Furniture plants that cut curved and shaped panels on a CNC woodworking centre still band many of them at a second machine or by hand. They need an edge gluing unit that the centre takes from its own tool changer. It must take one hand-loaded strip of edge tape, coat it with hot melt, press it round the whole panel and cut it so that the ends close in a butt joint.

An integrator fits the unit to one plant's centre, and must be able to set tape height, glue film and working forces there with hand tools. The operator must be able to refill and clean it. Wood dust is everywhere, and nothing hot may drip on the panel.

The host holds the shank still and turns the rest of the unit through a ring with three round sockets. The maker builds machine-tool accessories; it has milling, turning, grinding, welding and assembly in house, and regional suppliers for castings, sheet metal, gears, mouldings, rubber, heat treatment, coatings and electronics.

| Need | Target or limit |
|---|---|
| Yearly volume | 60 |
| Tape | 0.4 to 3 mm thick, 15 to 45 mm high, from 230 mm long |
| Smallest inside corner | radius 30 mm |
| Tape speed | at least 12 m/min |
| Pressing force at the edge | 400 N |
| Glue | 200 °C; 5 m of 45 mm tape between refills, film 0.2 mm |
| Strip and glue carried | 0.3 kg |
| Mass | up to 40 kg |
| Room | 640 mm circle about the spindle; 420 mm below its face; 75 mm below the panel |
| Supply | 230 V, 1,320 W in all; 24 V; air at 6 bar |
| Shank | HSK-F63, DIN 69893-6 |
| Host's ring | sockets for 16 mm on a 112 mm circle, one with air; 50 N m; 30 contacts of 2.8 mm on a 150 mm circle |

# The design

**1. What the edge asks of the head**

The worst cases are 400 N of pressing force, 3 mm tape at the knife, and a pot at 200 °C beside bearings and air hoses. At 12 m/min, a 0.2 mm film on 45 mm tape uses 1.8 ml of glue a second. The panel overhangs its supports, so parts may pass under it, but only within 75 mm.

**2. The pressing roller stands on the spindle axis**

With the first roller on the C axis, the pressing force makes no torque about it. A roller 100 mm off the axis would need 400 N × 0.1 m = 40 N m of the host's 50 N m just to hold its angle.

The roller is 52 mm across. With 3 mm tape its radius is 29 mm, which enters a 30 mm corner. Its tyre is 6 mm of silicone, vulcanised on an aluminium core. A 60 mm steel disc below carries the tape's lower edge.

The shank carries two 7006 angular contact bearings, back to back, 56 mm apart. Pressing loads the lower one with 400 × 246.5 / 56 = 1.76 kN. A self-locking nut preloads the pair.

**3. One motor sets every tape speed**

Separate motors for feeding, gluing and pressing would need synchronising and more contacts. One 320 W worm gear motor drives module 1.5 gears instead: 70 teeth to 64 on the first roller, then 36 on the glue roller, an idler of 36, and 40 on the feed roller.

- At 75 rpm the first roller turns at 82 rpm: π × 0.052 × 82 = 13.4 m/min.
- The 30 mm glue roller's rim runs 3 % faster than the first roller's.
- The 30 mm feed roller runs 8 % slower, on a freewheel. Once the panel draws the tape, the tape overruns the feed and stays taut.

I allow 8 N m for the glue roller and 2 N m for the feed. At the motor's output that is 8 × 146/75 + 2 × 131/75 = 19.1 N m, against 20 N m. The feed load is gone by the time pressing starts. A friction clutch slips at 24 N m, which limits the tooth force to 24 / 0.0525 = 457 N.

**4. The melt stays below the tape**

A pot filled to the tape's full height would leak through the opening where the tape meets the roller. The sump therefore lies below the tape. A left-hand spiral on the glue roller's foot lifts the melt up a riser, two turnable gates meter it, and a weir and gutter return the rest. Levers outside set the gates.

The sump holds about 125 ml. Some 80 ml lies above the spiral's foot, enough for 80,000 / (0.2 × 45) = 8.9 m of tape. Two 330 W cartridges melt the glue, and a third keeps the gates and the roller hot. Melting 2 g/s through 180 K at 2 J/gK takes 720 W. The melting zone gives 660 W, so at full speed the melt in the sump covers the rest.

**5. Heat has few ways out**

- The pot hangs on a stainless carrier under a PTFE barrier, by three sprung shoulder screws.
- The farthest screw is 126 mm from the glue roller. Aluminium grows 126 × 23e-6 × 180 = 0.5 mm there, and the holes give 0.75 mm.
- The glue roller has an 18 mm neck, 26 mm long. It passes about 41 W per 100 K; at the full 30 mm it would pass 114 W.
- The neck's bearing is a high-temperature 6005 that floats in the lower deck.
- The hopper hangs on the cold post, 9 mm above the pot's lid. A hand-turned drum drops in the granules.

**6. A slanted blade cuts 3 mm tape**

A straight blade would shear 45 × 3 mm at once; at 35 MPa that is 4.7 kN. The edge leans 10 mm over 52 mm, which cuts the force to 3² × 35 / (2 × 0.192) = 820 N. A flat tandem cylinder gives 1,050 N over 16 mm. The O1 blade runs between two O1 dies with 0.1 mm of play, set by bronze spacers.

**7. A second roller follows the edge**

A 36 mm roller presses the tape again behind the first. Its arm turns about the first roller's axis, so one stroke reaches a straight edge at any infeed angle from 30°. A cylinder of 20 mm bore pulls a rack past 34 teeth: 158 N × 25.5 mm = 4.0 N m, or 3.75 after friction, hence 75 N at 50 mm. A regulator sets the force and two throttles the speed.

At the infeed, a similar roller on a lever pinches the tape against the knurled feed roller. Its cylinder gives 188 × 25 / 40 = 118 N, about 105 N after friction.

**8. Making sixty a year**

- *Frame:* 6061 plate and block, milled, with a steel rail below. Steel is 2.9 times as dense. Sixty a year does not carry casting patterns for so many different parts. Pockets get corner radii that an end mill can cut.
- *Shank:* 16MnCr5, turned, case-hardened and ground on the taper.
- *Gears, shafts, swing sleeve:* 42CrMo4, turned; teeth hobbed, journals ground, the wet end and knurls hardened.
- *Pot:* milled 6061 with a PTFE coating, so that glue peels off.
- *Pot lid, carrier, gate levers:* stainless sheet, cut by laser and bent where needed.
- *Contact ring:* phenolic laminate, turned and drilled, with silvered brass pins.
- *Bought:* motor, clutch, freewheel, bearings, cylinders, valves, regulator, heaters, probes, cut-outs, encoders and fittings.

**9. Wires and hoses turn with the head**

Thirty pins bring in power and signals. The mains pins stand together, about 27 mm from the nearest low-voltage pin. Mains and control leave the coupling in separate cables for the junction box. Each heating zone has its own fuse, probe and 230 °C cut-out. Air enters through one hollow stud. Five hoses and three cables that cross the front are tied into one loom. A small tank keeps up the supply while the knife cuts.

**10. Assembly and cleaning**

1. Fit bearings, idler, motor, clutch and drive gear to the deck.
2. Push up the three geared shafts and the swing sleeve.
3. Add junction box, manifold, walls and lower deck.
4. Fit bracket, swing arm, second roller and first roller.
5. Build knife, guides, pinch and post on the base, and raise it onto the feed roller.
6. Add rail, curved guide, top plate, upright, air block and valves.
7. Stack the neck with its shank, the spacer and the coupling on the deck, bolt through all three, and add studs and contact ring.
8. Hang the hopper, then raise the finished pot onto the glue roller.

For cleaning, unplug the pot, screw the handle into its foot and undo its three shoulder screws; it comes out downward. The blade can then be drawn out past the tape line.

Set glue would hold the pot on the roller, so it comes off hot, with melt still in it: about 1.45 kg that can burn whoever catches it. An M8 thread in its foot, between the two melting heaters, therefore takes a loose handle before the first screw is undone. One hand then carries the pot while the other turns the key. The pot cannot stand on its foot with the handle in it, so the grip is clamped upright in a vice, which holds the pot level for cleaning.

The handle, still to be drawn, is an 8 mm stainless rod with a grip of phenolic laminate. Its 120 mm of bare rod pass only 16 × 50e-6 × 180 / 0.12 = 1.2 W to the grip, and a 100 mm steel disc above the grip keeps drips off the hand. Handle and heat-proof gloves come in the box, and no unit goes to a plant without them.

**11. Check against the brief**

| Target | Verdict |
|---|---|
| 60 a year | Met: no piece needs a mould or die of its own except the three vulcanised tyres |
| Tape section | Met: 3.5 mm channel, 46 mm clear height, limiter down to 13 mm |
| 230 mm strip | Met: pinch to panel is at most 146 + 41 = 187 mm |
| 30 mm inside corner | Roller fits at 29 mm; the head's path through the corner to be tested |
| 12 m/min | Met by gearing, 13.4 m/min; drive torque to be tested |
| 400 N | Met: with 45 mm tape the first shaft sees about 43 MPa in bending, and the shank's lower bearing 1.76 kN; with 15 mm tape, about 62 MPa and 1.87 kN. Notches raise 62 MPa about 2.5 times to 155, against 250 MPa or more in fatigue; the bearing is good for about 10 kN at rest |
| Glue at 200 °C, 0.2 mm film, 5 m between refills | 8.9 m by volume; temperature and film to be tested |
| 0.3 kg carried | Met as a load, 3 N: about 0.13 kg is melt, the rest is left for granules and strip, at most 1.2 m of ABS at 45 × 3 mm |
| 40 kg | Working figure 30 kg; adding up the pieces gives about 34 kg; to be weighed |
| Room | Met: about 575 mm circle, 379 mm below the spindle face, about 57 mm below the panel with 2 mm of tape overhang |
| Supply | Not shown: 990 W heat, 320 W motor and about 10 W for valves and sensors leave nothing in hand, and a motor draws more than it gives. The host must hold back the gates' heater while it runs; the motor's real draw to be tested |
| Shank and ring | Met: 38 mm taper, 16 mm studs on 112 mm, 30 pins of 2.8 mm on 150 mm; the second roller takes 3.75 of the 50 N m |
| Setting by hand tools | Missed in part: nuts set the height, levers the film, a regulator the second roller. The pinch needs a regulator too, and the first roller's force an offset in the host's path |
| Refill and cleaning | Drum and drop-out pot are drawn, the handle is not |
| Wood dust | Missed: gears and sump lie open and need covers |
| No hot drips | Not shown: the pot's lid reaches up to 17 mm over the panel's edge and needs a drip lip |
| Butt joint | The encoder resolves π × 30 / 1,024 = 0.09 mm; the knife's delay is to be worked out and the gap tested |

Weak spots still open:

- The spiral should lift about 2 ml/s, an estimate. That barely covers a 0.2 mm film at full speed, and the spiral slows with the feed, so thicker films need a larger groove.
- Drive torque has only 5 % in hand before gear losses. A slower worm gear is needed: at 12 m/min it gives 13.4 / 12 = 1.12 times the torque.
- The swing uses 49.8 mm of a 50 mm stroke; a straight edge needs 47.6 mm at most.
- There is no glue level sensor; the operator looks into the sump. The host should count the tape and call for granules.
- The hot pot is carried by hand and can spill melt if it is tilted; handle and gloves protect only the hands. Draining it first, through its M12 plug, must be worked out.
- The parked shank is kept from turning only by a ball plunger, which stops it drifting but carries no load; the tool rack must hold the head.

design.py (build123d, millimetres) builds the pieces and their assembly, and ends with product, the parts list, where each made piece names the folder of its shop programs. Its other words: bodies: what moves as one, the first standing still; joins: how the copies of a body hold; joints: a tree, each at 0 in the pose drawn; holds_by: the pair that keeps a setting, or hand, or load; loops: pins that close a linkage; couples: gears, screws, belts and cables; cables: drawn only; order: each copy with the way it comes from, and how far; show: about six seconds of the product at work; stands: false if it is held, hung or bolted down; mounted: what a wall, door or bench holds; along: threaded on before the wire is fixed; part_of: the larger machine; yearly: how many are made in a year; spec: the ratings, loads, sizes and flows of such a product; drives: what moves each axis; tools: tool points with their payload. Part 1 of 5:

FILE: design.py
"""Interchangeable edge gluing unit for a CNC woodworking centre.

The head has its own frame: u along the tape, v across it, z up, with the C axis as origin.
Frame pieces are drawn from that origin; round and repeated pieces from their own axis.
"""
import functools
import math
from collections import namedtuple

from build123d import *


UP, DOWN, PLUS_U, MINUS_U, PLUS_V, MINUS_V = (0, 0, 1), (0, 0, -1), (1, 0, 0), (-1, 0, 0), (0, 1, 0), (0, -1, 0)
Screws = namedtuple("Screws", "d length way seats sink standard", defaults=(0, "ISO4762"))  # seats: under the heads; sink: counterbore
Ports = namedtuple("Ports", "kind way seats arm", defaults=(None,))  # way: out of the face; arm: where an elbow points


def polar(radius, angle, z=None, about=(0, 0)):
    u, v = about[0] + radius * math.cos(math.radians(angle)), about[1] + radius * math.sin(math.radians(angle))
    return (u, v) if z is None else (u, v, z)


def circle_of(radius, first, count, z, about=(0, 0)):
    return [polar(radius, first + k * 360 / count, z, about) for k in range(count)]


def at_height(z, *points):
    return [(u, v, z) for u, v in points]


def beside(radius, angle, across, z):
    """A point at a radius and an angle, moved sideways by across."""
    return polar(across, angle + 90, z, polar(radius, angle))


def meshed(centre, teeth, turn, other_centre, other_teeth):
    """The turn at which the other gear's gaps meet this gear's teeth."""
    line = math.degrees(math.atan2(other_centre[1] - centre[1], other_centre[0] - centre[0]))
    return line + 180 + ((line - turn) * teeth + 180) / other_teeth


# ---------------------------------------------------------------- standards
PITCH = {2: 0.4, 3: 0.5, 4: 0.7, 5: 0.8, 6: 1, 8: 1.25, 10: 1.5, 12: 1.75}
CLEARANCE = {2: 2.4, 3: 3.4, 4: 4.5, 5: 5.5, 6: 6.6, 8: 9, 12: 13}
COUNTERBORE = {4: 7.5, 5: 9.5, 6: 11, 8: 14.5}
CAP_HEAD = {3: (5.5, 2.5), 4: (7, 3), 5: (8.5, 4), 6: (10, 5), 8: (13, 6)}  # across, key
SHOULDER = {4: (3, 7, 7, 3, 2), 8: (6, 11, 13, 5.5, 4), 10: (8, 13, 16, 7, 5)}  # ISO 7379: thread, its length, head across, head high, key
NUT_FLATS = {4: 7, 5: 8, 6: 10, 8: 13, 12: 18}
BEARINGS = {"608": (8, 22, 7), "6001": (12, 28, 8), "6004": (20, 42, 12), "6005": (25, 47, 12), "6804": (20, 32, 7), "6809": (45, 58, 7), "7006": (30, 55, 13),
            "CSK20": (20, 47, 14)}
PORT_THREAD = {"Straight M5": (5, 0.8, 4), "Elbow M5": (5, 0.8, 4), "Straight M8": (8, 1.25, 6), "Straight M10": (10, 1, 6), "Elbow M10": (10, 1, 6), "Hexagon plug": (10, 1, 6),
               "Throttle elbow M5": (5, 0.8, 4)}  # across, pitch, length
DRILL_POINT, JIG_POINT = 140, 118
LEAD_IN = 0.5
SEAT = 0.01  # bearing seats on shafts, k5
HOUSING = {"608": 21.985, "6804": 31.985, "6001": 27.98, "6004": 41.98, "CSK20": 46.98}  # seats of pressed outer rings, N7
FLOATING = {"6004": 42.02, "6005": 47.02, "6809": 58.02}  # seats in which the outer ring slides, G7
AIR_WAY = 4.2

# ---------------------------------------------------------------- heights and axes
HEAD_TURN = 30  # the tape line against +x
SPINDLE_FACE, RING_TOP, HUB_TOP, HOUSING_TOP, HOUSING_Z, NECK_TOP = 379, 359, 346, 336, 310, 296
DECK_TOP, MOTOR_Z, DECK_Z, GEAR_Z, LOWER_TOP, LOWER_Z = 250, 232, 220, 203, 152, 140
TAPE_FLOOR, BASE_TOP, BASE_Z = 55, 40, 26
TAPE_V, TAPE_GAP, TAPE_HEIGHT = 26, 3.5, 45
MODULE, GEAR_WIDTH, BACKLASH = 1.5, 10, 0.1
DRIVE_TEETH, FIRST_TEETH, ROLLER_TEETH, SWING_TEETH = 70, 64, 36, 34
FEED_TEETH = 40  # feeds 8 % slower than the first roller draws, so that the tape overruns the freewheel
FIRST = (0, 0)
DRIVE = polar(MODULE * (DRIVE_TEETH + FIRST_TEETH) / 2, 17)
ROLLER_V = 44  # glue and feed roller
GLUE = (-math.sqrt((MODULE * (FIRST_TEETH + ROLLER_TEETH) / 2) ** 2 - ROLLER_V**2), ROLLER_V)
FEED = (-146, ROLLER_V)
FEED_SPAN, TO_GLUE, TO_FEED = GLUE[0] - FEED[0], MODULE * ROLLER_TEETH, MODULE * (ROLLER_TEETH + FEED_TEETH) / 2
IDLER = polar(TO_GLUE, 180 - math.degrees(math.acos((TO_GLUE**2 + FEED_SPAN**2 - TO_FEED**2) / (2 * TO_GLUE * FEED_SPAN))), about=GLUE)
DRIVE_TURN = meshed(FIRST, FIRST_TEETH, 0, DRIVE, DRIVE_TEETH)
GLUE_TURN = meshed(FIRST, FIRST_TEETH, 0, GLUE, ROLLER_TEETH)
IDLER_TURN = meshed(GLUE, ROLLER_TEETH, GLUE_TURN, IDLER, ROLLER_TEETH)
FEED_TURN = meshed(IDLER, ROLLER_TEETH, IDLER_TURN, FEED, FEED_TEETH)
INFEED_ANGLE = 30  # the least angle between tape line and panel edge; the edge itself turns the tape round the first roller
PANEL_AT = 90 - INFEED_ANGLE
SWING_REACH, SWING_AT, SWING_RANGE = 50, -128, 112  # the second roller meets a straight edge after 107 degrees at the most
SECOND = polar(SWING_REACH, SWING_AT)
PINCH_PIVOT, PINCH_REACH, PINCH_RANGE = (-186, 6), 40, 7.2
PINCH = (PINCH_PIVOT[0] + PINCH_REACH, PINCH_PIVOT[1])
KNIFE_U, KNIFE_Z, KNIFE_STROKE = -88, 78, 16

# ---------------------------------------------------------------- coupling
TAPER_D, TAPER_GAUGE, TAPER_LENGTH, SHANK_FLANGE = 38.009, 5, 25, 63  # HSK-F63, DIN 69893-6, taper 1:10
GRIP_BORE, GRIP_RECESS, GRIP_GAUGE, GRIP_ANGLE = 26, 32, (29, 14.13), 30  # its clamping shoulder, gauged at a diameter and a height
SHANK_HOLE_AT, PARK_AT, LATCH_Z = 202, 90, 338
C_BEARING_Z = (262, 318)
C_BEARING_TOP = C_BEARING_Z[1] + BEARINGS["7006"][2]
LOCK_NUT = 11  # height of the self-locking nut that preloads the pair
SEAL_SHAFT, SEAL_D, SEAL_WIDTH, SEAL_Z = 35, 47, 7, 350
COLLAR_D, COLLAR_TOP, SPIGOT_D, NECK_D, SPACER_D, DISC_D = 70, 377, 70, 140, 131, 172
FLANGE_R, FLANGE_TOP, FLANGE_FROM, FLANGE_TO = 98, 319, -25, 160
CHANNEL_R, CHANNEL_Z = (64, 78), 318  # wire channel
STUD_R, STUD_D, STUD_TOP, STUD_THREAD = 56, 16, 384, 14
STUDS = circle_of(STUD_R, 180, 3, HUB_TOP)
AIR_STUD, STUD_BORE = STUDS[0][:2], (6.8, 30)
PIN_R, PIN_D, PIN_STAND, PLUG_COUNT, PLUG_FIRST, PLUG_Z = 75, 3, 9, 45, -123, 352.5
PIN_TAIL, PLUG_D = 17, 6.2
PLUG_ANGLES = [PLUG_FIRST + k * 360 / PLUG_COUNT for k in range(PLUG_COUNT)]
FRONT_PINS = (-8, -7, -6, -5, -4, -1, 0, 1, 2, 5, 6, 7, 8)
BACK_PINS = tuple(range(15, 32))
PINS = [polar(PIN_R, PLUG_ANGLES[k], RING_TOP) for k in FRONT_PINS + BACK_PINS]
GLAND_Z, GLAND_R, GLAND_HIGH, GLAND_ANGLES, BLIND_PLUG_AT, SOCKET_AT = 326, 85, 22, (-80, -58), -100, -10
PLATE_AT, PLATE_POCKET, PLATE_FLOOR, PLATE_SIZE, PLATE_HOLES = -137, (49, 13), 82, (47, 8, 2), 21
RIM_NOTCHES, NOTCH_SIZE = (-158, 166), (76, 20, 2)  # under the disc: from this radius outward, wide, deep
WIRE_WAY, WIRE_D, WIRE_Z = (-30, -44), 12.5, 234
NECK_PORT_AT, NECK_PORT_Z, NECK_PORT_OUT = 240, 273, 12

# ---------------------------------------------------------------- gear case
FRONT_V, WALL_U, SIDE_U, BOX_V, RIGHT_U, STEP_U = -70, -67, -84, (88, 125), 192, 70.5
DECK_OUTLINE = [(WALL_U, FRONT_V), (14, FRONT_V), (64, -30), (64, -2, 11), (RIGHT_U, -2), (RIGHT_U, BOX_V[1]), (-126, BOX_V[1]), (-176, 60), (-176, 18), (WALL_U, 18, 11)]
DECK_POCKET = [(-72, 78, 11), (-10, 70, 11), (54, 58, 11), (54, 92, 11), (-30, 94, 11), (-34, 116, 11), (-72, 116, 11)]
LOWER_OUTLINE = [(SIDE_U, FRONT_V), (-4, FRONT_V), (34, -20), (34, 122), (-46, 122), (-90, 62), (-90, 30), (SIDE_U, 19, 11)]
TOP_BEARING_Z, HUB_D, HUB_HEIGHT = 224, 32, 20
KEY_Z, KEY_LENGTH = 213, 16
FREEWHEEL_HUB, BEARING_FLOAT = (53, 16), 0.8
FREEWHEEL_TOP = GEAR_Z + BEARINGS["CSK20"][2]
ENCODER_LEAD = (6, 243)  # its boss lies in a slot of the deck and keeps the case from turning
WALL_SECTION = [(FRONT_V, LOWER_TOP), (-38, LOWER_TOP), (-38, 178), (-58, 178), (-58, DECK_Z), (FRONT_V, DECK_Z)]
WALL_END, SIDE_END, LEDGE_U, LEDGE_END, LEDGE_Z = -4, 14.5, -112, -5, (214, 226)
BRACKET_V, BRACKET_Z = -86, 150
SIDE_SLOT, WALL_SLOT = (-2, 2), (-4, 2)  # below and above its screws: the jack screws draw the bracket down until its strut meets the base
BRACKET_OUTLINE = [(-86, 196), (-61, 196), (-61, 179, 6), (-45, 179), (-39, 173, 6), (-23, 173, 6), (-17, 179), (1, 179), (1, BRACKET_Z), (-68, BRACKET_Z, 6),
                   (-100.5, 108, 6), (-100.5, BASE_TOP), (-112, BASE_TOP), (-112, 121), (-105, 121, 6), (-86, 147, 6)]
BOX_U, BOX_ROOM, BOX_FLOOR, COVER_U, COVER_THICK = -25, (42, 178, 148, 212), 98, 29, 5
BOARD_AT, BOARD_SIZE, BOARD_HOLES, BOARD_LIFT = (86, 180), (78, 54, 1.6), (70, 46), 5
BOARD_POINTS = [(su * BOARD_HOLES[0] / 2, sz * BOARD_HOLES[1] / 2) for su in (-1, 1) for sz in (-1, 1)]
VALVE_PLUGS, SENSOR_PLUGS, TRUNK_PLUG = [(du, 19) for du in (-22, -6, 10)], [(du, -19) for du in (-22, -6, 10)], (26, 0)  # on the board
POWER_STRIP, SIGNAL_STRIP, STRIP_WAYS, STRIP_PITCH, FUSE_AT = (152, 184), (152, 159), 9, 3.5, (147, 203)
BOX_GLANDS = [(u, BOX_V[1] + COVER_THICK, z) for u, z in (  # valves, control, mains, motor, reed switches, encoders, pot
    (55, 200), (77, 200), (99, 200), (143, 160), (143, 200), (165, 200), (55, 160), (77, 160), (99, 160), (121, 160), (154, 180))]
LEVER_AT, TANK_AT, SENSOR_SOCKET = (SIDE_U, -46, 161), (SIDE_U, 6.5, 167), (-60, FRONT_V, WIRE_Z)
LEVER_HANGS = (0, 0.07, 1)
WALL_HOLE, SPARE_HOLE = (SIDE_U, -52, 199), (5.5, 8)

# ---------------------------------------------------------------- pressure rollers
FIRST_D, FIRST_CORE, FIRST_TOP, FIRST_BORE, SUPPORT_D, SUPPORT_Z, END_WASHER = 52, 40, 120, 16, 60, 40, (44, 5)
SMALL_D, SMALL_CORE, SMALL_LENGTH, AXLE_D, AXLE_LENGTH, NEEDLE = 36, 28, 73, 10, 60, (14, 12)
ROLLER_PLAY, NEEDLE_SEAT = 0.5, 13.96
ARM_HUB, ARM_Z, RACK_Z, RACK_WIDTH = 44, (126, 136), 195, 12
SLEEVE_BEARING_Z, SWING_BEARING_Z = (150, 191), LOWER_TOP - BEARINGS["6809"][2]
RACK_PITCH_U, RACK_BACK, RACK_V, SWING_ROD_U, SWING_TILT = -MODULE * SWING_TEETH / 2, -42, (-7.1, 59), -36, 30
PINCH_Z, PINCH_PIN, PINCH_ROD_Z, PINCH_POST_V = (129.5, 139.3), (-161, -4), 145.5, (-34, -22)
PINCH_HUB_Z, PIVOT_LENGTH = 99.5, 40


# ---------------------------------------------------------------- glue pot
# The melt lies below the tape. A spiral on the roller's foot pumps it up a riser between the gates; what overflows or runs off goes back to the sump.
def by_roller(along, toward, radius=0):
    """A corner, from the glue roller's axis: along the panel's edge at the least infeed angle, and toward the panel."""
    return (*polar(along, PANEL_AT + 90, about=polar(toward, PANEL_AT, about=GLUE)), radius)


ROLLER_D, ROLLER_Z, ROLLER_FOOT, HEAT_NECK = 30, (55.5, 104), 51, (18, 110, 136)
GLUE_TIP, GLUE_BUSH, BUSH_Z = 12, (16, 6), 24.5
SPIRAL_D, SPIRAL_Z, SPIRAL_LEAD, SPIRAL_GROOVE, SPIRAL_RING = (19, 26), (34.5, 45), 12, 9, 3.5  # left-handed: 2 ml/s at full speed
POT_FEET, POT_SCREW, POT_FLOAT = [(-187, 50), (-166, 22), (-132, 20)], (8, 8), 0.75  # on wave washers: the hot pot slides, located by the glue roller
CARRIER_THICK, WAVE_GAP = 3, 0.7
HANDLE_AT, HANDLE_THREAD = (-163, 73), (8, 12)  # for the loose handle that carries the hot pot once its screws are out
POT_Z, POT_TOP, LID_THICK = BASE_Z - POT_SCREW[1] + WAVE_GAP + CARRIER_THICK, 108, 3
SUMP_Z, GUTTER_Z, RIM_Z = 26, 50.5, TAPE_FLOOR - 0.5  # filled to 50: 125 ml
POT_U, POT_V, POT_BACK, TRAY_BACK, TOWER_END = -198, 38.5, 14.5, 35, 30.5  # above the rim, pot and roller stand 3.3 behind the first roller's tangent
GUTTER, GUTTER_R, GUTTER_WALL = (GLUE[0] + 2.5, GLUE[1] - 1.5), 17.3, 2.7
GUTTER_LINK, WAY_WIDTH = [(GLUE[0] + 7, GLUE[1] + 10), (GLUE[0] + 4, GLUE[1] + 26)], 13
RISER_AT, RISER_R, RISER_Z, WEIR_R, WEIR_Z = 153, (10, 20), 44, 33, 102
POT_END, ROOM_END, ROOM_CORNER, DRAIN_CORNER = by_roller(153, POT_BACK, 4), by_roller(142, POT_BACK - 4, 9), by_roller(TOWER_END, -4, 9), by_roller(31, TRAY_BACK, 8.5)
POT_FRONT = [POT_END, (POT_U, POT_END[1], 4), (POT_U, 66, 6), (-124, 66, 21), (-124, POT_V, 6)]
TRAY_END = [by_roller(102, TRAY_BACK, 6), by_roller(115, POT_BACK, 8.5)]
POT_WALL = [*POT_FRONT, (GLUE[0], POT_V), by_roller(10, 5), by_roller(10, POT_BACK)]
POT_FOOT = [*POT_FRONT, (GUTTER[0], POT_V), polar(GUTTER_R + GUTTER_WALL, 15, about=GUTTER), (GLUE[0] + 10, DRAIN_CORNER[1], 3), DRAIN_CORNER, *TRAY_END]
POT_ROOM = [ROOM_END, (POT_U + 6, ROOM_END[1], 9), (POT_U + 6, 83, 9), (-140, 83, 9), (-110, ROOM_CORNER[1], 9), ROOM_CORNER, by_roller(TOWER_END, POT_BACK, 3),
            by_roller(5, POT_BACK, 8.5), by_roller(5, TRAY_BACK - 3, 8.5), by_roller(100, TRAY_BACK - 3, 9), by_roller(110, POT_BACK - 4, 9)]
LID_OUTLINE = [*POT_FRONT, (GLUE[0], POT_V), by_roller(2, 5), by_roller(2, TRAY_BACK, 4), *TRAY_END]
DRAIN, INLET_R = (GLUE[0], DRAIN_CORNER[1], 32.5), 11.5  # one drilling opens the sump to the spiral and takes the drain plug
BLADE_RELIEF = ((KNIFE_U - 1, 33.5), 8.5)
CARRIER_OUTLINE = [(-196, 81, 6), (-196, 43, 8), (-173, 12, 10), (-122, 11, 8), (-108, 51, 6), (-134, 81, 8)]
BARRIER_OUTLINE = [(-195, 58, 4), (-195, 44, 6), (-172, 13, 8), (-124, 12, 4), (-124, 28, 4), (-158, 30, 8), (-178, 58, 4)]
GATE_D, GATE_Z, GATE_FLAT, GATE_STEM, STEM_FLATS = 8, 45, (52, 102), 10, 3.2
GATE_ANGLES, GATE_SETTINGS, GATE_RANGE = (128, 178), (15, 26), 40  # return and metering gate; turned this far from wide open (1.2) toward shut (0.2)
GATES = [polar(ROLLER_D / 2 + GATE_D / 2 + 0.2, a, about=GLUE) for a in GATE_ANGLES]
GATE_TURNS = [a + 180 + setting for a, setting in zip(GATE_ANGLES, GATE_SETTINGS)]
GATE_LEVER_FLATS, GATE_LEVER_WIDTH, GATE_LEVER_THICK, GATE_LEVER_HUB = (42, 8), 5, 2, 4
TICKS = [[polar(r, a - 96 + k * GATE_RANGE / 5, about=gate) for r in (22, 26)] for gate, a in zip(GATES, GATE_ANGLES) for k in range(6)]  # read at the lever's edge
HEATERS, HEATER_SIZE = [(-174.5, 75), (-151.5, 75), (-103.5, 47)], (8, 80, 4.6)  # two melt, one keeps gates and roller hot; across, length, sleeve
PROBES, PROBE_SIZE = [(-193, 77), (-88, 47.5)], (4, 30, 3.2)
CUT_OUTS, CUT_OUT_SIZE = [(-163, 75.5), (-114.5, 48)], (12, 7)  # one to a zone, 11 from its heaters
LID_TOP, HOOD_HEIGHT, HOOD_ROOF = POT_TOP + LID_THICK, 19, 3
HOOD_OUTLINE = [(-188, 66, 3), *POT_FRONT[-2:], (-91, POT_V, 3), (-91, 52, 3), (-122, 90, 3), (-150, 90, 3), (-155, 85, 7), (-188, 85, 3)]
HOOD_ROOM = [(-178.5, 68.5, 3.5), (-121.5, 68.5, 23.5), (-121.5, 41, 3.5), (-99.5, 41, 3.5), (-99.5, 58.5, 3.5), (-119, 82.5, 3.5), (-178.5, 82.5, 3.5)]
POT_PLUG, POT_TERMINALS_AT = (-139, 90, LID_TOP + 9), 47
POT_TERMINALS = polar(28.5, POT_TERMINALS_AT, about=FEED)

# ---------------------------------------------------------------- hopper
HOPPER_V, HOPPER_Z, HOPPER_TOP, HOPPER_SHEET = (87, 120), 120, 263, 2  # it hangs on the cold post, 9 clear of the pot's lid
HOPPER_FLOOR = HOPPER_V[0] + 4
HOPPER_OUTLINE = [(-200, HOPPER_Z, 5), (-159, HOPPER_Z, 5), (-159, HOPPER_TOP), (-230, HOPPER_TOP, 5), (-230, 207, 6), (-200, 170, 8)]
DRUM_AT, DRUM_D, DRUM_KNOB, DRUM_POCKET, DRUM_SPRING, THROAT = (-180, 141), 30, (20, 30), (16, 20, 20), 1.5, 18  # each turn drops 6 ml of granules
DRUM_LENGTH = HOPPER_V[1] - HOPPER_FLOOR - DRUM_SPRING
HOPPER_ROOM = [(DRUM_AT[0] - THROAT / 2, 100), (DRUM_AT[0] + THROAT / 2, 100), (DRUM_AT[0] + THROAT / 2, 166, 14), (-167, 176, 7), (-167, 280), (-224, 280), (-224, 209, 7),
               (DRUM_AT[0] - THROAT / 2, 166, 14)]
THUMB_SCREW = (-163, 104)  # the lid swings aside about it

# ---------------------------------------------------------------- knife
BLADE_THICK, BLADE_Z, BLADE_V, BLADE_BEVEL, BLADE_PIN_V = 3, (52, 104), (-26, 24), 30, -21
BLADE_SLANT = 10  # shears 3 mm tape with 820 N
CHEEK_U, FLANGE_V, KNIFE_SIDE, KNIFE_END = -112, (-42, -30), -76, -128
DIE_THICK, DIE_GAP, DIE_Z, DIE_HOLES = 6, BLADE_THICK + 0.1, (42, 114), ((-8, 24), 31)  # holes: v, and from the middle in z
DIE_V, DIE_NOTCH = (FLANGE_V[1], 36), (3, 16)  # both dies stand on the block's flange, which lines up their windows
DIE_U = [KNIFE_U - DIE_GAP / 2 - DIE_THICK, KNIFE_U - DIE_GAP / 2, KNIFE_U + DIE_GAP / 2, KNIFE_U + DIE_GAP / 2 + DIE_THICK]
BLOCK_WINDOW, DIE_WINDOW, FUNNEL_ANGLE = (6, 14), (3.8, 6.8), 30  # throat and mouth
CLEVIS_FLAT = 4.5

# ---------------------------------------------------------------- tape infeed
RAIL_R, RAIL_Z, RAIL_STEP, RAIL_V, LUG_U, LUG_V = (230, 250), 8, (-45, 49), (-148, 80), -177, -118
BASE_OUTLINE = [(-250, 100), (-250, LUG_V), (-150, LUG_V), (-98, -88), (-76, -44), (-72, 0, 11), (-33, 0), (-33, 19.5), (-82, 19.5, 8.5), (-82, 36, 3),
                (-126.5, 36, 8.5), (-126.5, 63.5, 18.5), (-201, 63.5, 8.5), (-201, 100)]  # open under the pot, which comes out downward
BASE_TAIL = (-213, -201, 80, 118)
BOLT_BOSS = 15
GUIDE_R, GUIDE_TOP, GUIDE_DROP, NOSE_R, NOSE_AT = 249, 105, (-168, 39), 9, 230.4
GUIDE_FROM = 197.6
GUIDE_BACK = [(-154, -124), (-190, -66), (-208, -32), (-230, -32), (-230, -66)]
UPRIGHT_AT, UPRIGHT_SIDES, UPRIGHT_BACK, UPRIGHT_FRONT, FOOT_R, FOOT_TOP, UPRIGHT_TOP = 210, (-39, 29), 210, 221, 238, 122, 241
FACET_Z, FACET_DEPTH, FACET_BAND = (200, 160), 2, 6
ARM_SPACERS = [(-94, -58), (-102, -30)]
POST_U, POST_V, POST_Z, HEAD_U, HEAD_V = (-228, -200), (46, 82), (93, 218), -208, (6, 86)
POST_SHOULDER = 2  # lines up the head block
PROBE_PLUG = (-220, POST_V[1], 160)
TOP_PLATE_TOP = 270
TOP_OUTLINE = [(-228, 8), (-168, -24), (-156, -24), (-116, 22, 11), (-84, 22), (-84, 112), (-136, 112), (-175, 62, 11), (-228, 62)]
JAW_OUTLINE = [(-240, 60, 1), (-226, TAPE_V + TAPE_GAP, 8), (-164, TAPE_V + TAPE_GAP), (-164, 42), (-200, 60, 9), (-200, 82), (-226, 82), (-226, 62, 9)]
JAW_HOLES, JAW_HOLES_AT = (65.5, 74, 82.5), 0.82  # heights, and share of the flared face
LIMITER_Z, HEIGHT_ROD = (94, 108), (-234.7, 70)
TONGUE, TONGUE_U, TONGUE_RAMP = 26, (-218, -200), (6, 3)  # the nuts set it for tape from 13 to 45 high
LIMITER_OUTLINE = [(-241, 92), (-241, 22), (-226, 22), (-222, TAPE_V + 0.2, 5), (-200, TAPE_V + 0.2), (-200, 34), (-228.5, 34, 5), (-228.5, 92)]
INFEED_U, INFEED_V, OUTLET_U, OUTLET_V, TAPE_GUIDE_TOP = (-226.5, -113), TAPE_V - 10, (-78, -33), (2, 14.5), 103
INFEED_NOSE, INFEED_RAMP, OUTLET_RAMP = (-219.5, TAPE_V, 22), (-204, -195), (-39, -36, 1.5)
SECOND_POST = [(PINCH[0] + 20, INFEED_V), (INFEED_U[1], INFEED_V), (INFEED_U[1], TAPE_V - 0.5), (PINCH[0] + 27, TAPE_V - 0.5), (PINCH[0] + 20, TAPE_V - 3)]
TAPE_SENSOR = (-204, TAPE_V - 0.5, 64)
START_SENSOR = beside(FIRST_D / 2 + 1, 30, 116, 132)  # at 60 degrees of infeed it finds the band's start on the panel, a knife's distance before the nip
LEAF_THICK, LEAF_Z, LEAF_RADIUS = 0.3, (57, 99), 2
LEAF_FLATS, LEAF_BENDS = (8, 12.1, 17.2, 7, 10), (7, -84, -58, 45)
LEAF_STOP, LEAF_SLOT, LEAF_ROOM = (-47.7, OUTLET_V[1], KNIFE_Z), (7.6, 4.6), 8  # the stop keeps the leaf 0.3 off the glue roller
INFEED_POST, INFEED_POST_TOP, INFEED_POST_D = (-237.5, -16), 110, 19
POST_FLAT_AT, POST_FLAT_Z = -156, (58, 93)
FLARE_U, FLARE_V, FLARE_LIP, FLARE_THICK, FLARE_RADIUS = -236, (-64, -30), -212, 2, 3
TAB_OUTLINE, TAB_HOLE, TAB_Z, TAB_THICK = [(-201, 88, 3), (-201, 130, 3), (-238, 130, 6), (-238, 110, 6), (-214, 88, 3)], (-227, 119), 15, 6
PAD_OUTLINE, PAD_THICK = [(-248, -18, 2), (-231, -18, 2), (-226, 48, 2), (-243, 48, 2)], 5
STOP_AT, STOP_LENGTH = (LUG_U, -139, 20), 18
HOOK_AT, HOOK_D, HOOK_FEEDS, HOOK_BENDS = (-102, 32), 4, (12, 9, 8), ((50, 6), (150, 8))
HOOK_THREAD = 10

# ---------------------------------------------------------------- pneumatics
MANIFOLD_U, MANIFOLD_ROWS, ROW_V = 152, (192, 180, 168, 156), 56
MANIFOLD_HOLE = (MANIFOLD_U, 40, 155)
BLOCK_U, BLOCK_V, BLOCK_Z, BLOCK_LUG, GALLERY_Z = 75, (-22, -2), (215, 262), (172, -52, 240), 243
COUPLER_AT = (BLOCK_LUG[0], -38, 227)
SHELF_Z, SHELF_V, SHELF_END, SHELF_FLANGE = (222, 240), (0, 34), 272, (204, 198)
VALVE_U, VALVE_PORT_V, VALVE_SCREW_V = (248, 264), (11, 23), (3.5, 30.5)
VALVE_SUPPLY_V, VALVE_WAY, VALVE_RING, VALVE_RING_DEPTH = 17, 2.5, (3, 1), 0.75  # ports 1, 2 and 4 are sealed by O-rings
VALVE_VENTS = [(4.5, 8), (4.5, 26)]  # ports 3 and 5 blow off through the shelf
PINCH_VALVE_AT, PINCH_VALVE_PORTS = (172, 46, MOTOR_Z), [(0, 10), (-8, 20), (8, 20)]
REGULATOR_AT = (RIGHT_U, 12, 148)
POST_LEVELS, POST_COLUMNS = (194, 180, 166), (-220, -208)
SWING_PORT_WAY = (math.sin(math.radians(SWING_TILT)), 0, math.cos(math.radians(SWING_TILT)))
NECK_PORT = Ports("Straight M5", polar(1, NECK_PORT_AT, 0), [polar(NECK_PORT_OUT, NECK_PORT_AT, NECK_PORT_Z, AIR_STUD)])
POST_ELBOW = Ports("Elbow M10", MINUS_V, [(POST_COLUMNS[0], POST_V[0], POST_LEVELS[0])], (0.8, 0, 0.6))
POST_FRONT = Ports("Straight M5", MINUS_V, [(u, POST_V[0], z) for u in POST_COLUMNS for z in POST_LEVELS[1:]])
POST_SIDE = Ports("Elbow M5", PLUS_U, [(POST_U[1], 58, POST_LEVELS[0])], UP)
POST_PLUGS = [(POST_U[1], 58, z) for z in POST_LEVELS[1:]]
ROW_ELBOWS = Ports("Elbow M5", MINUS_U, [(MANIFOLD_U, ROW_V, z) for z in MANIFOLD_ROWS[::2]], MINUS_V)
SWING_THROTTLES = Ports("Throttle elbow M5", MINUS_U, [(MANIFOLD_U, ROW_V, z) for z in MANIFOLD_ROWS[1::2]], MINUS_V)  # their needles set the second roller's speed
ROW_STRAIGHTS = Ports("Straight M5", PLUS_U, [(RIGHT_U, ROW_V, z) for z in MANIFOLD_ROWS[::2]])
MANIFOLD_ELBOW = Ports("Elbow M10", MINUS_V, [(169, 0, MANIFOLD_ROWS[0])], (0.8, 0, 0.6))
MANIFOLD_FRONT = Ports("Straight M10", MINUS_V, [(169, 0, MANIFOLD_ROWS[3] + 3)])
MANIFOLD_UNDER = Ports("Elbow M5", DOWN, [(178, 42, LOWER_Z)], MINUS_U)
MANIFOLD_PLUGS = [((160, REGULATOR_AT[1], LOWER_Z), DOWN), ((RIGHT_U, MANIFOLD_UNDER.seats[0][1], MANIFOLD_ROWS[0]), PLUS_U)]
BLOCK_ELBOW = Ports("Elbow M10", MINUS_V, [(86, BLOCK_V[0], GALLERY_Z)], (0.6, 0, 0.8))
BLOCK_FRONT = Ports("Hexagon plug", MINUS_V, [(120, BLOCK_V[0], GALLERY_Z + 4)])
BLOCK_END = Ports("Hexagon plug", PLUS_U, [(RIGHT_U, -12, GALLERY_Z)])
BLOCK_TOP = Ports("Straight M8", UP, [(106, -12, BLOCK_Z[1])])
LUG_ELBOW = Ports("Elbow M10", MINUS_V, [(182, BLOCK_LUG[1], COUPLER_AT[2])], DOWN)
SHELF_UNDER = Ports("Straight M5", DOWN, [(u, v, SHELF_Z[0]) for u in VALVE_U for v in VALVE_PORT_V])
SHELF_SUPPLY = Ports("Elbow M5", PLUS_U, [(SHELF_END, VALVE_SUPPLY_V, 233)], PLUS_V)
SWING_PORTS = Ports("Straight M10", SWING_PORT_WAY, [(SWING_ROD_U + 12 * SWING_PORT_WAY[0], v, RACK_Z + 12 * SWING_PORT_WAY[2]) for v in (-98, -122)])
KNIFE_ELBOW = Ports("Elbow M5", MINUS_V, [(KNIFE_U, -166, KNIFE_Z + 2)], UP)
KNIFE_FRONT = Ports("Elbow M5", UP, [(KNIFE_U, -52, 106)], PLUS_U)
PINCH_ELBOWS = Ports("Elbow M5", MINUS_U, [(PINCH_PIN[0] - 16, v, z) for v, z in ((-44, 139), (-56, 152))], MINUS_V)
THROTTLES = [((PINCH_PIN[0] - 16, sum(PINCH_POST_V) / 2, z), branch) for z, branch in ((157, UP), (144, DOWN))]
TANK_PORT = Ports("Elbow M5", MINUS_U, [(-116, TANK_AT[1], 186)], PLUS_V)
FITTINGS = [NECK_PORT, POST_ELBOW, POST_FRONT, POST_SIDE, ROW_ELBOWS, SWING_THROTTLES, ROW_STRAIGHTS, MANIFOLD_ELBOW, MANIFOLD_FRONT, MANIFOLD_UNDER, BLOCK_ELBOW, BLOCK_FRONT,
            BLOCK_END, BLOCK_TOP, LUG_ELBOW, SHELF_UNDER, SHELF_SUPPLY, SWING_PORTS, KNIFE_ELBOW, KNIFE_FRONT, PINCH_ELBOWS, TANK_PORT]

# ---------------------------------------------------------------- screws and dowels
NECK_BOLTS = Screws(6, 100, DOWN, circle_of(44, 30, 6, HUB_TOP - 7), 7)
COLLAR_SCREWS = Screws(4, 25, DOWN, circle_of(28, 45, 4, 363), 5)
RING_SCREWS = Screws(4, 20, DOWN, circle_of(STUD_R, 20, 3, RING_TOP), 0, "ISO10642")
SOCKET_SCREWS = Screws(4, 16, UP, [beside(93, SOCKET_AT, t, HOUSING_Z) for t in (-9, 9)])
PLATE_SCREWS = Screws(2, 5, polar(-1, PLATE_AT, 0), [beside(PLATE_FLOOR + PLATE_SIZE[2], PLATE_AT, t, GLAND_Z) for t in (-PLATE_HOLES, PLATE_HOLES)], 0, "ISO7045")
MOTOR_SCREWS = Screws(5, 20, UP, circle_of(28, 45, 4, DECK_Z, DRIVE))
WALL_SCREWS = Screws(6, 35, DOWN, at_height(DECK_TOP - 7, (-47, -64), (-12, -64)), 7)
BOX_FEET = [(-12, 106), (20, 106)]
BOX_SCREWS = Screws(6, 35, DOWN, at_height(DECK_TOP - 7, *BOX_FEET), 7)
BOX_END_SCREW = Screws(6, 25, DOWN, [(185, 102, MOTOR_Z)])
MANIFOLD_SCREWS = Screws(6, 25, DOWN, at_height(MOTOR_Z, (162, 14), (182, 78)))
LOWER_SEAT = LOWER_Z + 6.5
LOWER_WALL_SCREWS = Screws(6, 16, UP, at_height(LOWER_SEAT, (-31, -62), (-31, -47)), 6.5)
LOWER_SIDE_SCREWS = Screws(6, 16, UP, at_height(LOWER_SEAT, (-75.5, -30), (-75.5, -6)), 6.5)
LOWER_BOX_SCREWS = Screws(6, 16, UP, at_height(LOWER_SEAT, *BOX_FEET), 6.5)
BRACKET_SIDE_SCREWS = Screws(8, 30, PLUS_V, [(-75.5, BRACKET_V, z) for z in (186, 159)])
BRACKET_WALL_SCREWS = Screws(8, 30, PLUS_V, [(u, BRACKET_V, 167) for u in (-47, -15)])
JACK_SCREWS = Screws(5, 25, UP, [(u, (BRACKET_V + FRONT_V) / 2, z - BRACKET_WALL_SCREWS.d / 2 - 25) for u, _, z in BRACKET_WALL_SCREWS.seats])  # their tips bear on those screws
RACK_GUIDE_SCREWS = Screws(5, 20, PLUS_U, [(SIDE_U + 5.5, v, RACK_Z) for v in (-10, 6)], 5.5)
SWING_SCREWS = Screws(4, 16, UP, circle_of(17.5, SWING_AT + 45, 4, ARM_Z[0]))
SHAFT_SEAT = TOP_BEARING_Z + BEARINGS["6004"][2] + 2
FIRST_SCREW = Screws(8, 16, DOWN, [(*FIRST, SHAFT_SEAT)])
GLUE_SCREW = Screws(8, 16, DOWN, [(*GLUE, SHAFT_SEAT)])
SUPPORT_SCREW = Screws(8, 20, UP, [(*FIRST, SUPPORT_Z - END_WASHER[1])])
FEED_BEARING_Z, FOOT_WASHER = BASE_TOP - BEARINGS["6001"][2], (5.3, 15, 1.2)
FEED_SCREW = Screws(5, 16, UP, [(*FEED, FEED_BEARING_Z - FOOT_WASHER[2])])
CLUTCH_Z = 190
CLUTCH_BOLT = Screws(6, 16, UP, [(*DRIVE, CLUTCH_Z - 1.6)], 0, "ISO4017")
IDLER_BEARING_Z = 204.5
IDLER_SCREW = Screws(8, 30, UP, [(*IDLER, IDLER_BEARING_Z)])
TOP_SCREWS = Screws(8, 25, DOWN, at_height(TOP_PLATE_TOP - 8.5, (-104, 50), (-120, 100), (-96, 100)), 8.5)
TOP_HEAD_SCREW = Screws(8, 25, DOWN, [(-218, 32, TOP_PLATE_TOP - 8.5)], 8.5)
POST_SCREW = Screws(8, 65, DOWN, [(-218, 54, TOP_PLATE_TOP + 1.6)])
HEAD_SCREW = Screws(6, 35, DOWN, [(-218, 75, DECK_TOP - 7)], 7)
POST_BLANKS = Screws(4, 8, PLUS_V, [(u, POST_V[0], z) for u, z in ((POST_COLUMNS[0], 154), (POST_COLUMNS[1], 153), (POST_COLUMNS[1], 143))])
MANIFOLD_BLANKS = Screws(5, 8, PLUS_V, [(MANIFOLD_PLUGS[0][0][0], 0, MANIFOLD_ROWS[1]), (180, 0, 174)])
BASE_SEAT = BASE_Z + 6.5
JAW_SCREWS = Screws(6, 70, UP, at_height(BASE_SEAT, (-207, 54), (-209, 70)), 6.5)
KNIFE_SCREWS = Screws(6, 20, UP, at_height(BASE_SEAT, (-104, -30), (-104, 18)), 6.5)
STAND_SCREWS = Screws(6, 20, UP, at_height(BASE_SEAT, (-170, -28), (-152, -28)), 6.5)
PIVOT_SCREW = Screws(8, 16, UP, [(*PINCH_PIVOT, BASE_Z + 8.5)], 8.5)
CARRIER_SCREWS = Screws(4, 10, UP, at_height(POT_Z - CARRIER_THICK, (-188, 74), (-139, 72), (-116, 47)), 0, "ISO7380")
INFEED_SCREWS = Screws(5, 20, UP, at_height(BASE_SEAT - 1, (-212, 21), (-120, 21)), 5.5)
OUTLET_SCREWS = Screws(5, 20, UP, at_height(BASE_SEAT - 1, (-66, 9), (-46, 9)), 5.5)
STRUT_SCREW = Screws(5, 20, UP, [(-106, -78, BASE_SEAT - 1)], 5.5)
RAIL_BLOCK_SCREW = Screws(5, 35, UP, [(-173, -109, BASE_SEAT - 1)], 5.5)
RAIL_DEEP_SCREW = Screws(6, 20, PLUS_U, [(-238, -3, 33)], 13)
RAIL_FLUSH_SCREW = Screws(6, 25, PLUS_U, [(-241, -36, 33)], 8)
RAIL_LOW_SCREW = Screws(6, 40, PLUS_V, [(-186, RAIL_V[0], 33)])
RAIL_HIGH_SCREW = Screws(6, 35, PLUS_V, [(-186, RAIL_V[0] + 6.5, 47.5)], 6.5)
GUIDE_BOLT = Screws(12, 65, UP, [polar(RAIL_R[1] - BOLT_BOSS, 201.5, RAIL_Z)], 0, "ISO4017")
FOOT_HOLES, UPRIGHT_HOLES, PLUG_HOLES = [(230, -24), (230, 17)], [(215, -25), (215, 15)], [(185, -17), (185, 1)]
FOOT_SCREWS = Screws(6, 30, DOWN, [beside(r, UPRIGHT_AT, t, FOOT_TOP) for r, t in FOOT_HOLES])
UPRIGHT_SCREWS = Screws(5, 16, DOWN, [beside(r, UPRIGHT_AT, t, DECK_TOP - 5.5) for r, t in UPRIGHT_HOLES], 5.5)
PLUG_SCREWS = Screws(4, 16, DOWN, [beside(r, UPRIGHT_AT, t, DECK_TOP + 10) for r, t in PLUG_HOLES])
SPACER_SCREWS = Screws(8, 35, DOWN, at_height(DECK_TOP, *ARM_SPACERS))
FLARE_SCREWS = Screws(4, 8, DOWN, at_height(GUIDE_TOP + FLARE_THICK, (-220, -39), (-220, -55)), 0, "ISO7380")
INFEED_POST_SCREW = Screws(6, 70, DOWN, [(*INFEED_POST, INFEED_POST_TOP)])
STOP_SCREW = Screws(6, 30, MINUS_U, [(LUG_U + STOP_LENGTH + 1.6, *STOP_AT[1:])])
TAB_SCREWS = Screws(6, 20, UP, at_height(TAB_Z, (-207, 95), (-207, 111)))
PAD_SCREWS = Screws(5, 12, UP, at_height(RAIL_Z - PAD_THICK, (-239, -8), (-235.5, 38)), 0, "ISO10642")
DIE_SCREWS = Screws(4, 25, MINUS_U, [(DIE_U[3], v, KNIFE_Z + side * DIE_HOLES[1]) for v in DIE_HOLES[0] for side in (-1, 1)])
BLADE_SCREW = Screws(4, 10, MINUS_U, [(KNIFE_U + CLEVIS_FLAT, BLADE_PIN_V, KNIFE_Z)])
KNIFE_CYLINDER_SCREWS = Screws(6, 16, MINUS_V, [(KNIFE_U, FLANGE_V[1] - 6.5, KNIFE_Z + dz) for dz in (-20, 20)], 6.5)
PINCH_CYLINDER_SCREWS = Screws(4, 20, MINUS_V, [(PINCH_PIN[0] + s * 11, PINCH_POST_V[1], PINCH_ROD_Z + s * 11) for s in (-1, 1)])
LEAF_SCREWS = Screws(3, 6, PLUS_U, [(OUTLET_U[0] - LEAF_THICK, OUTLET_V[0] + 4.5, z) for z in (66, 90)], 0, "ISO7380")
LID_SCREW = Screws(4, 10, DOWN, [(-192, 128, LID_TOP)])
HOOD_SCREWS = Screws(4, 30, DOWN, at_height(LID_TOP + HOOD_HEIGHT, (-183.5, 75.5), (-95, 47)))
POT_TERMINAL_SCREW = Screws(3, 12, DOWN, [(*POT_TERMINALS, LID_TOP + 4)])
HOPPER_SCREWS = Screws(6, 20, MINUS_V, [(-207, HOPPER_FLOOR, z) for z in (199, 212)])
HOPPER_COVER_SCREWS = Screws(3, 8, MINUS_V, [(u, HOPPER_V[1] + HOPPER_SHEET, z) for u, z in ((-227, 252), (-227, 215), (-194.5, 162), (-195, 125), (-164, 125), (-163, 248))], 0, "ISO7380")
PROBE_PLUG_SCREW = Screws(4, 20, MINUS_V, [(PROBE_PLUG[0], PROBE_PLUG[1] + 12, PROBE_PLUG[2])])
CLIP_THICK, CLIP_LOOP = 1, (9.5, 4.2)
CLIPS = [((-106.5, -52, LEDGE_Z[1]), UP, PLUS_U), ((HEAD_U, 21, 227), PLUS_U, PLUS_V), ((HEAD_U + CLIP_THICK, 21, 227), PLUS_U, MINUS_V)]  # seat, way out of it, way of the cable
LEDGE_CLIP_SCREW = Screws(6, 10, DOWN, [Vector(CLIPS[0][0]) + Vector(UP) * CLIP_THICK])
HEAD_CLIP_SCREW = Screws(6, 10, MINUS_U, [Vector(CLIPS[2][0]) + Vector(PLUS_U) * CLIP_THICK])
COVER_SCREWS = Screws(4, 12, MINUS_V, [(u, BOX_V[1] + COVER_THICK, z) for u in (36, 185) for z in (162, 198)])
BOARD_SCREWS = Screws(3, 12, MINUS_V, [(BOARD_AT[0] + du, BOX_FLOOR + BOARD_LIFT + BOARD_SIZE[2], BOARD_AT[1] + dz) for du, dz in BOARD_POINTS])
TERMINAL_SCREWS = Screws(3, 12, MINUS_V, [(u + side * half, BOX_FLOOR + 6.5, z) for (u, z), half in ((POWER_STRIP, 20), (SIGNAL_STRIP, 20), (FUSE_AT, 15)) for side in (-1, 1)])
LUG_THICK = 0.8
BOX_EARTH = Screws(4, 6, MINUS_V, [(172, BOX_FLOOR + LUG_THICK, 203)])
POT_EARTH = Screws(4, 10, DOWN, [(-142.5, 75, LID_TOP + LUG_THICK)])
DISC_EARTH = Screws(4, 6, DOWN, [polar(sum(CHANNEL_R) / 2, 155, CHANNEL_Z + LUG_THICK)])
EARTHS = [BOX_EARTH, POT_EARTH, DISC_EARTH]
BLOCK_SCREWS = Screws(5, 25, PLUS_V, [(u, BLOCK_V[0] + 5.5, 226) for u in (95, 150)], 5.5)
SHELF_SCREWS = Screws(6, 25, MINUS_U, [(SHELF_FLANGE[0], v, 208) for v in (9, 25)])
VALVE_SCREWS = Screws(3, 25, UP, [(u, v, SHELF_Z[0]) for u in VALVE_U for v in VALVE_SCREW_V])
PINCH_VALVE_SCREWS = Screws(3, 12, DOWN, [(PINCH_VALVE_AT[0], PINCH_VALVE_AT[1] + dv, MOTOR_Z + 6) for dv in (-20, 20)])
SCREWS = [NECK_BOLTS, COLLAR_SCREWS, RING_SCREWS, SOCKET_SCREWS, PLATE_SCREWS, MOTOR_SCREWS, WALL_SCREWS, BOX_SCREWS, BOX_END_SCREW, MANIFOLD_SCREWS,
          LOWER_WALL_SCREWS, LOWER_SIDE_SCREWS, LOWER_BOX_SCREWS, BRACKET_SIDE_SCREWS, BRACKET_WALL_SCREWS, JACK_SCREWS, RACK_GUIDE_SCREWS, SWING_SCREWS,
          FIRST_SCREW, GLUE_SCREW, SUPPORT_SCREW, FEED_SCREW, CLUTCH_BOLT, IDLER_SCREW, TOP_SCREWS, TOP_HEAD_SCREW, POST_SCREW, HEAD_SCREW, POST_BLANKS, MANIFOLD_BLANKS,
          JAW_SCREWS, KNIFE_SCREWS, STAND_SCREWS, PIVOT_SCREW, CARRIER_SCREWS, INFEED_SCREWS, OUTLET_SCREWS, STRUT_SCREW, RAIL_BLOCK_SCREW, RAIL_DEEP_SCREW,
          RAIL_FLUSH_SCREW, RAIL_LOW_SCREW, RAIL_HIGH_SCREW, GUIDE_BOLT, FOOT_SCREWS, UPRIGHT_SCREWS, PLUG_SCREWS, SPACER_SCREWS, FLARE_SCREWS, INFEED_POST_SCREW,
          STOP_SCREW, TAB_SCREWS, PAD_SCREWS, DIE_SCREWS, BLADE_SCREW, KNIFE_CYLINDER_SCREWS, PINCH_CYLINDER_SCREWS, LEAF_SCREWS, LID_SCREW, HOOD_SCREWS, POT_TERMINAL_SCREW,
          HOPPER_SCREWS, HOPPER_COVER_SCREWS, PROBE_PLUG_SCREW, LEDGE_CLIP_SCREW, HEAD_CLIP_SCREW,
          COVER_SCREWS, BOARD_SCREWS, TERMINAL_SCREWS, *EARTHS, BLOCK_SCREWS, SHELF_SCREWS, VALVE_SCREWS, PINCH_VALVE_SCREWS]
DOWEL = (6, 16)
DIAMOND = (6.02, 18)  # the shank is pressed in, so that the lands stay as set
DIAMOND_HEAD, DIAMOND_LAND, DIAMOND_FLANK = 5.98, 1, 30  # across the lands, their width, the flanks' angle
NECK_DOWELS = [polar(STUD_R, a, DECK_TOP) for a in (0, 105)]
BOX_DOWELS = at_height(DECK_Z, (4, 106), (185, 116))
LOWER_DOWELS = at_height(LOWER_TOP, (-19, 94), (28, 116))
DECK_DOWELS = at_height(DECK_TOP, (-116, 32), (-108, 88))  # these and the next tie the base's bearing to the deck's
HEAD_DOWELS = at_height(DECK_TOP, (-218, 21), (-218, 43))
POST_DOWELS = at_height(POST_Z[1], (-218, 64.8))
JAW_DOWELS = at_height(POST_Z[0], (-220, 52), (-220, 76))
BASE_DOWELS = at_height(BASE_TOP, (-203, 38), (-174, 37.5))
DOWEL_PAIRS = [NECK_DOWELS, BOX_DOWELS, LOWER_DOWELS, DECK_DOWELS, HEAD_DOWELS, JAW_DOWELS, BASE_DOWELS]  # a round dowel and a diamond pin each
DOWELS, DIAMOND_PINS = [p for p, _ in DOWEL_PAIRS] + POST_DOWELS, [q for _, q in DOWEL_PAIRS]


# ================================================================ features
def outline(corners, mode=Mode.ADD):
    """A closed outline in the open sketch. A corner's third number rounds it, or chamfers it if negative."""
    points, turns = [Vector(c[0], c[1]) for c in corners], []
    for k, corner in enumerate(corners):
        size, here = corner[2] if len(corner) > 2 else 0, points[k]
        back, on = (points[k - 1] - here).normalized(), (points[(k + 1) % len(points)] - here).normalized()
        half = math.radians(back.get_angle(on)) / 2
        reach = size / math.tan(half) if size > 0 else -size
        middle = here + (back + on).normalized() * (size / math.sin(half) - size) if size > 0 else None
        turns.append((here + back * reach, middle, here + on * reach))
    edges = []
    for (start, middle, end), following in zip(turns, turns[1:] + turns[:1]):
        if (end - start).length > 1e-6:
            edges.append(Edge.make_line(start, end) if middle is None else Edge.make_three_point_arc(start, middle, end))
        if (following[0] - end).length > 1e-6:
            edges.append(Edge.make_line(end, following[0]))
    face = Face(Wire(edges))
    add(face if face.normal_at().Z > 0 else -face, mode=mode)

def between(x0, x1, y0, y1, radius=0, mode=Mode.ADD):
    """A rectangle in the open sketch, by its edges."""
    outline([(x0, y0, radius), (x1, y0, radius), (x1, y1, radius), (x0, y1, radius)], mode)


def level(z):
    return Plane.XY.offset(z)


def across_u(u):
    """Sketches in (v, z) and extrudes toward +u."""
    return Plane.YZ.offset(u)


def across_v(v):
    """Sketches in (u, z) and extrudes toward -v."""
    return Plane.XZ.offset(-v)


def facing(at, way, x_dir=None):
    """The place whose z points along way."""
    return Location(Plane(origin=at, z_dir=way, x_dir=x_dir or ((1, 0, 0) if abs(way[0]) < 1e-6 else Vector(way).cross(Vector(0, 0, 1)))))


def opposite(way):
    return tuple(-w for w in way)


def holes(points, way, profile):
    """Round holes from the points along way. The profile lists (diameter, depth)."""
    corners = [(0, profile[0][1])] + [(d / 2, depth) for d, depth in profile] + ([(0, profile[-1][1])] if profile[-1][0] else [])
    cutter = Solid.revolve(Face(Wire.make_polygon([(r, 0, z) for r, z in corners])), 360, Axis.Z)
    add([cutter.moved(facing(p, way)) for p in points], mode=Mode.SUBTRACT)


def pointed(d, depth, point):
    return [(d, depth), (0, depth + d / 2 / math.tan(math.radians(point / 2)))]


def drilled(points, way, d, depth, point=DRILL_POINT):
    holes(points, way, [(d, 0), *pointed(d, depth, point)])


def threaded(points, way, d, length, pitch=None, further=0, point=DRILL_POINT):
    """Tapped holes for a thread of that length; further deepens the core hole."""
    pitch = pitch or PITCH[d]
    depth, core = length + 1.5 * pitch + 0.2, round((d - pitch) * 10 + 0.01) / 10
    holes(points, way, [(d, 0), (d, depth), (core, depth), *pointed(core, max(depth + 1.5 * pitch + 0.3, further), point)])


def seat(points, way, d, depth, through=None):
    """A bearing seat with a lead-in; through is the (diameter, depth) of the hole behind its shoulder."""
    holes(points, way, [(d + 2 * LEAD_IN, 0), (d, LEAD_IN), (d, depth)] + ([(through[0], depth), through] if through else []))


def tapped(*groups):
    for s in groups:
        threaded(s.seats, s.way, s.d, s.length)


def cleared(*groups):
    for s in groups:
        d = CLEARANCE[s.d]
        if s.standard == "ISO10642":
            holes(s.seats, s.way, [(2.24 * s.d + 0.1, 0), (d, (2.24 * s.d + 0.1 - d) / 2), (d, s.length)])
        else:
            holes(s.seats, s.way, ([(COUNTERBORE[s.d], -s.sink), (COUNTERBORE[s.d], 0)] if s.sink else []) + [(d, 0), (d, s.length)])


def ported(ports, further=0):
    d, pitch, length = PORT_THREAD[ports.kind]
    threaded(ports.seats, opposite(ports.way), d, length, pitch, further)


def dowelled(points, way):
    drilled(points, way, DOWEL[0], DOWEL[1] / 2 + 1.5)


def teeth(count):
    """The outline of an involute spur gear in the open sketch, with a tooth on +x."""
    pitch, angle = MODULE * count / 2, math.radians(20)
    base, root, tip = pitch * math.cos(angle), pitch - 1.25 * MODULE, pitch + MODULE

    def half(r):
        roll = math.acos(min(base / r, 1))
        return math.degrees((math.pi * MODULE / 2 - BACKLASH) / (2 * pitch) + math.tan(angle) - angle - math.tan(roll) + roll)

    edges = []
    for k in range(count):
        at, step = k * 360 / count, 360 / count
        rise, fall = ([polar(r, at + side * half(r), 0) for r in (root, pitch, tip)] for side in (-1, 1))
        edges += [Edge.make_three_point_arc(*rise), Edge.make_three_point_arc(rise[2], polar(tip, at, 0), fall[2]),
                  Edge.make_three_point_arc(*fall[::-1]), Edge.make_line(fall[0], polar(root, at + step - half(root), 0))]
    add(Face(Wire(edges)))


def strip(start, heading, flats, bends, radius, thick):
    """The section of a bent strip in the open sketch. It starts on its right-hand face; positive bends turn left."""
    here, right, left = Vector(*start), [], []
    for k, flat in enumerate(flats):
        along, normal = Vector(*polar(1, heading)), Vector(*polar(1, heading + 90))
        right.append(Edge.make_line(here, here + along * flat))
        left.append(Edge.make_line(here + normal * thick, here + along * flat + normal * thick))
        here += along * flat
        if k < len(bends):
            centre = here + normal * (radius + thick if bends[k] > 0 else -radius)
            for edges, point in ((right, here), (left, here + normal * thick)):
                edges.append(Edge.make_three_point_arc(*(centre + (point - centre).rotate(Axis.Z, bends[k] * f) for f in (0, 0.5, 1))))
            here, heading = right[-1] @ 1, heading + bends[k]
    face = Face(Wire([*right, Edge.make_line(right[-1] @ 1, left[-1] @ 1), *left[::-1], Edge.make_line(left[0] @ 0, right[0] @ 0)]))
    add(face if face.normal_at().Z > 0 else -face)


def tube(bore, outside, z0, z1, edge=0.3):
    """The half section of a chamfered ring in the open sketch."""
    between(bore / 2, outside / 2, z0, z1, -edge)


# ================================================================ coupling
def taper_radius(z):
    return (TAPER_D - (z - SPINDLE_FACE - TAPER_GAUGE) / 10) / 2


SHANK_THREAD = (30, 1.5, 249, 259)  # for the lock nut
JOURNAL_Z = C_BEARING_Z[0] + 2  # the relief reaches under the bearing, so that the nut clamps its ring


def make_shank():
    face, top, journal = SPINDLE_FACE, SPINDLE_FACE + TAPER_LENGTH, BEARINGS["7006"][0] / 2 + SEAT / 2
    _, _, end, run_out = SHANK_THREAD
    bore, recess = GRIP_BORE / 2, GRIP_RECESS / 2
    shoulder = [(r, face + GRIP_GAUGE[1] + (GRIP_GAUGE[0] / 2 - r) * math.tan(math.radians(GRIP_ANGLE))) for r in (bore, recess)]
    with BuildPart() as shank:
        with BuildSketch(Plane.XZ):
            outline([(0, end), (15, end, -1.2), (15, run_out), (13.8, run_out), (13.8, JOURNAL_Z), (journal, JOURNAL_Z, -0.5), (journal, C_BEARING_TOP),
                     (SEAL_SHAFT / 2, C_BEARING_TOP, -1), (SEAL_SHAFT / 2, face - 10, 0.8), (SHANK_FLANGE / 2, face - 10, -0.5), (SHANK_FLANGE / 2, face, -0.5),
                     (taper_radius(face), face), (taper_radius(top), top, -1),
                     (bore, top, -0.5), *shoulder, (recess, face + 3, -0.6), (bore, face + 3), (bore, face - 6, 0.5), (0, face - 6)])
        revolve(axis=Axis.Z)
        holes([polar(24, SHANK_HOLE_AT, face + 6.5)], polar(-1, SHANK_HOLE_AT, 0), [(7.5, 0), (7.5, 14)])
        drilled([polar(SEAL_SHAFT / 2 + 1, PARK_AT, LATCH_Z)], polar(-1, PARK_AT, 0), 3.5, 1.6)  # keeps the loose shank from drifting; rack and C ring hold the head
    return shank.part


def make_collar():
    outside, floor = COLLAR_D / 2 - 0.1, SPINDLE_FACE - 11
    with BuildPart() as collar:
        with BuildSketch(Plane.XZ):
            outline([(SEAL_D / 2, HUB_TOP, -LEAD_IN), (outside, HUB_TOP, -LEAD_IN), (outside, COLLAR_TOP, -1), (SHANK_FLANGE / 2 + 0.5, COLLAR_TOP), (SHANK_FLANGE / 2 + 0.5, floor),
                     (SEAL_SHAFT / 2 + 1, floor), (SEAL_SHAFT / 2 + 1, SEAL_Z + SEAL_WIDTH), (SEAL_D / 2, SEAL_Z + SEAL_WIDTH)])
        revolve(axis=Axis.Z)
        with BuildSketch(level(RING_TOP)):
            with PolarLocations(outside + 6.5, 8, 22.5):
                Circle(8)
        extrude(amount=COLLAR_TOP - RING_TOP, mode=Mode.SUBTRACT)
        cleared(COLLAR_SCREWS)
    return collar.part
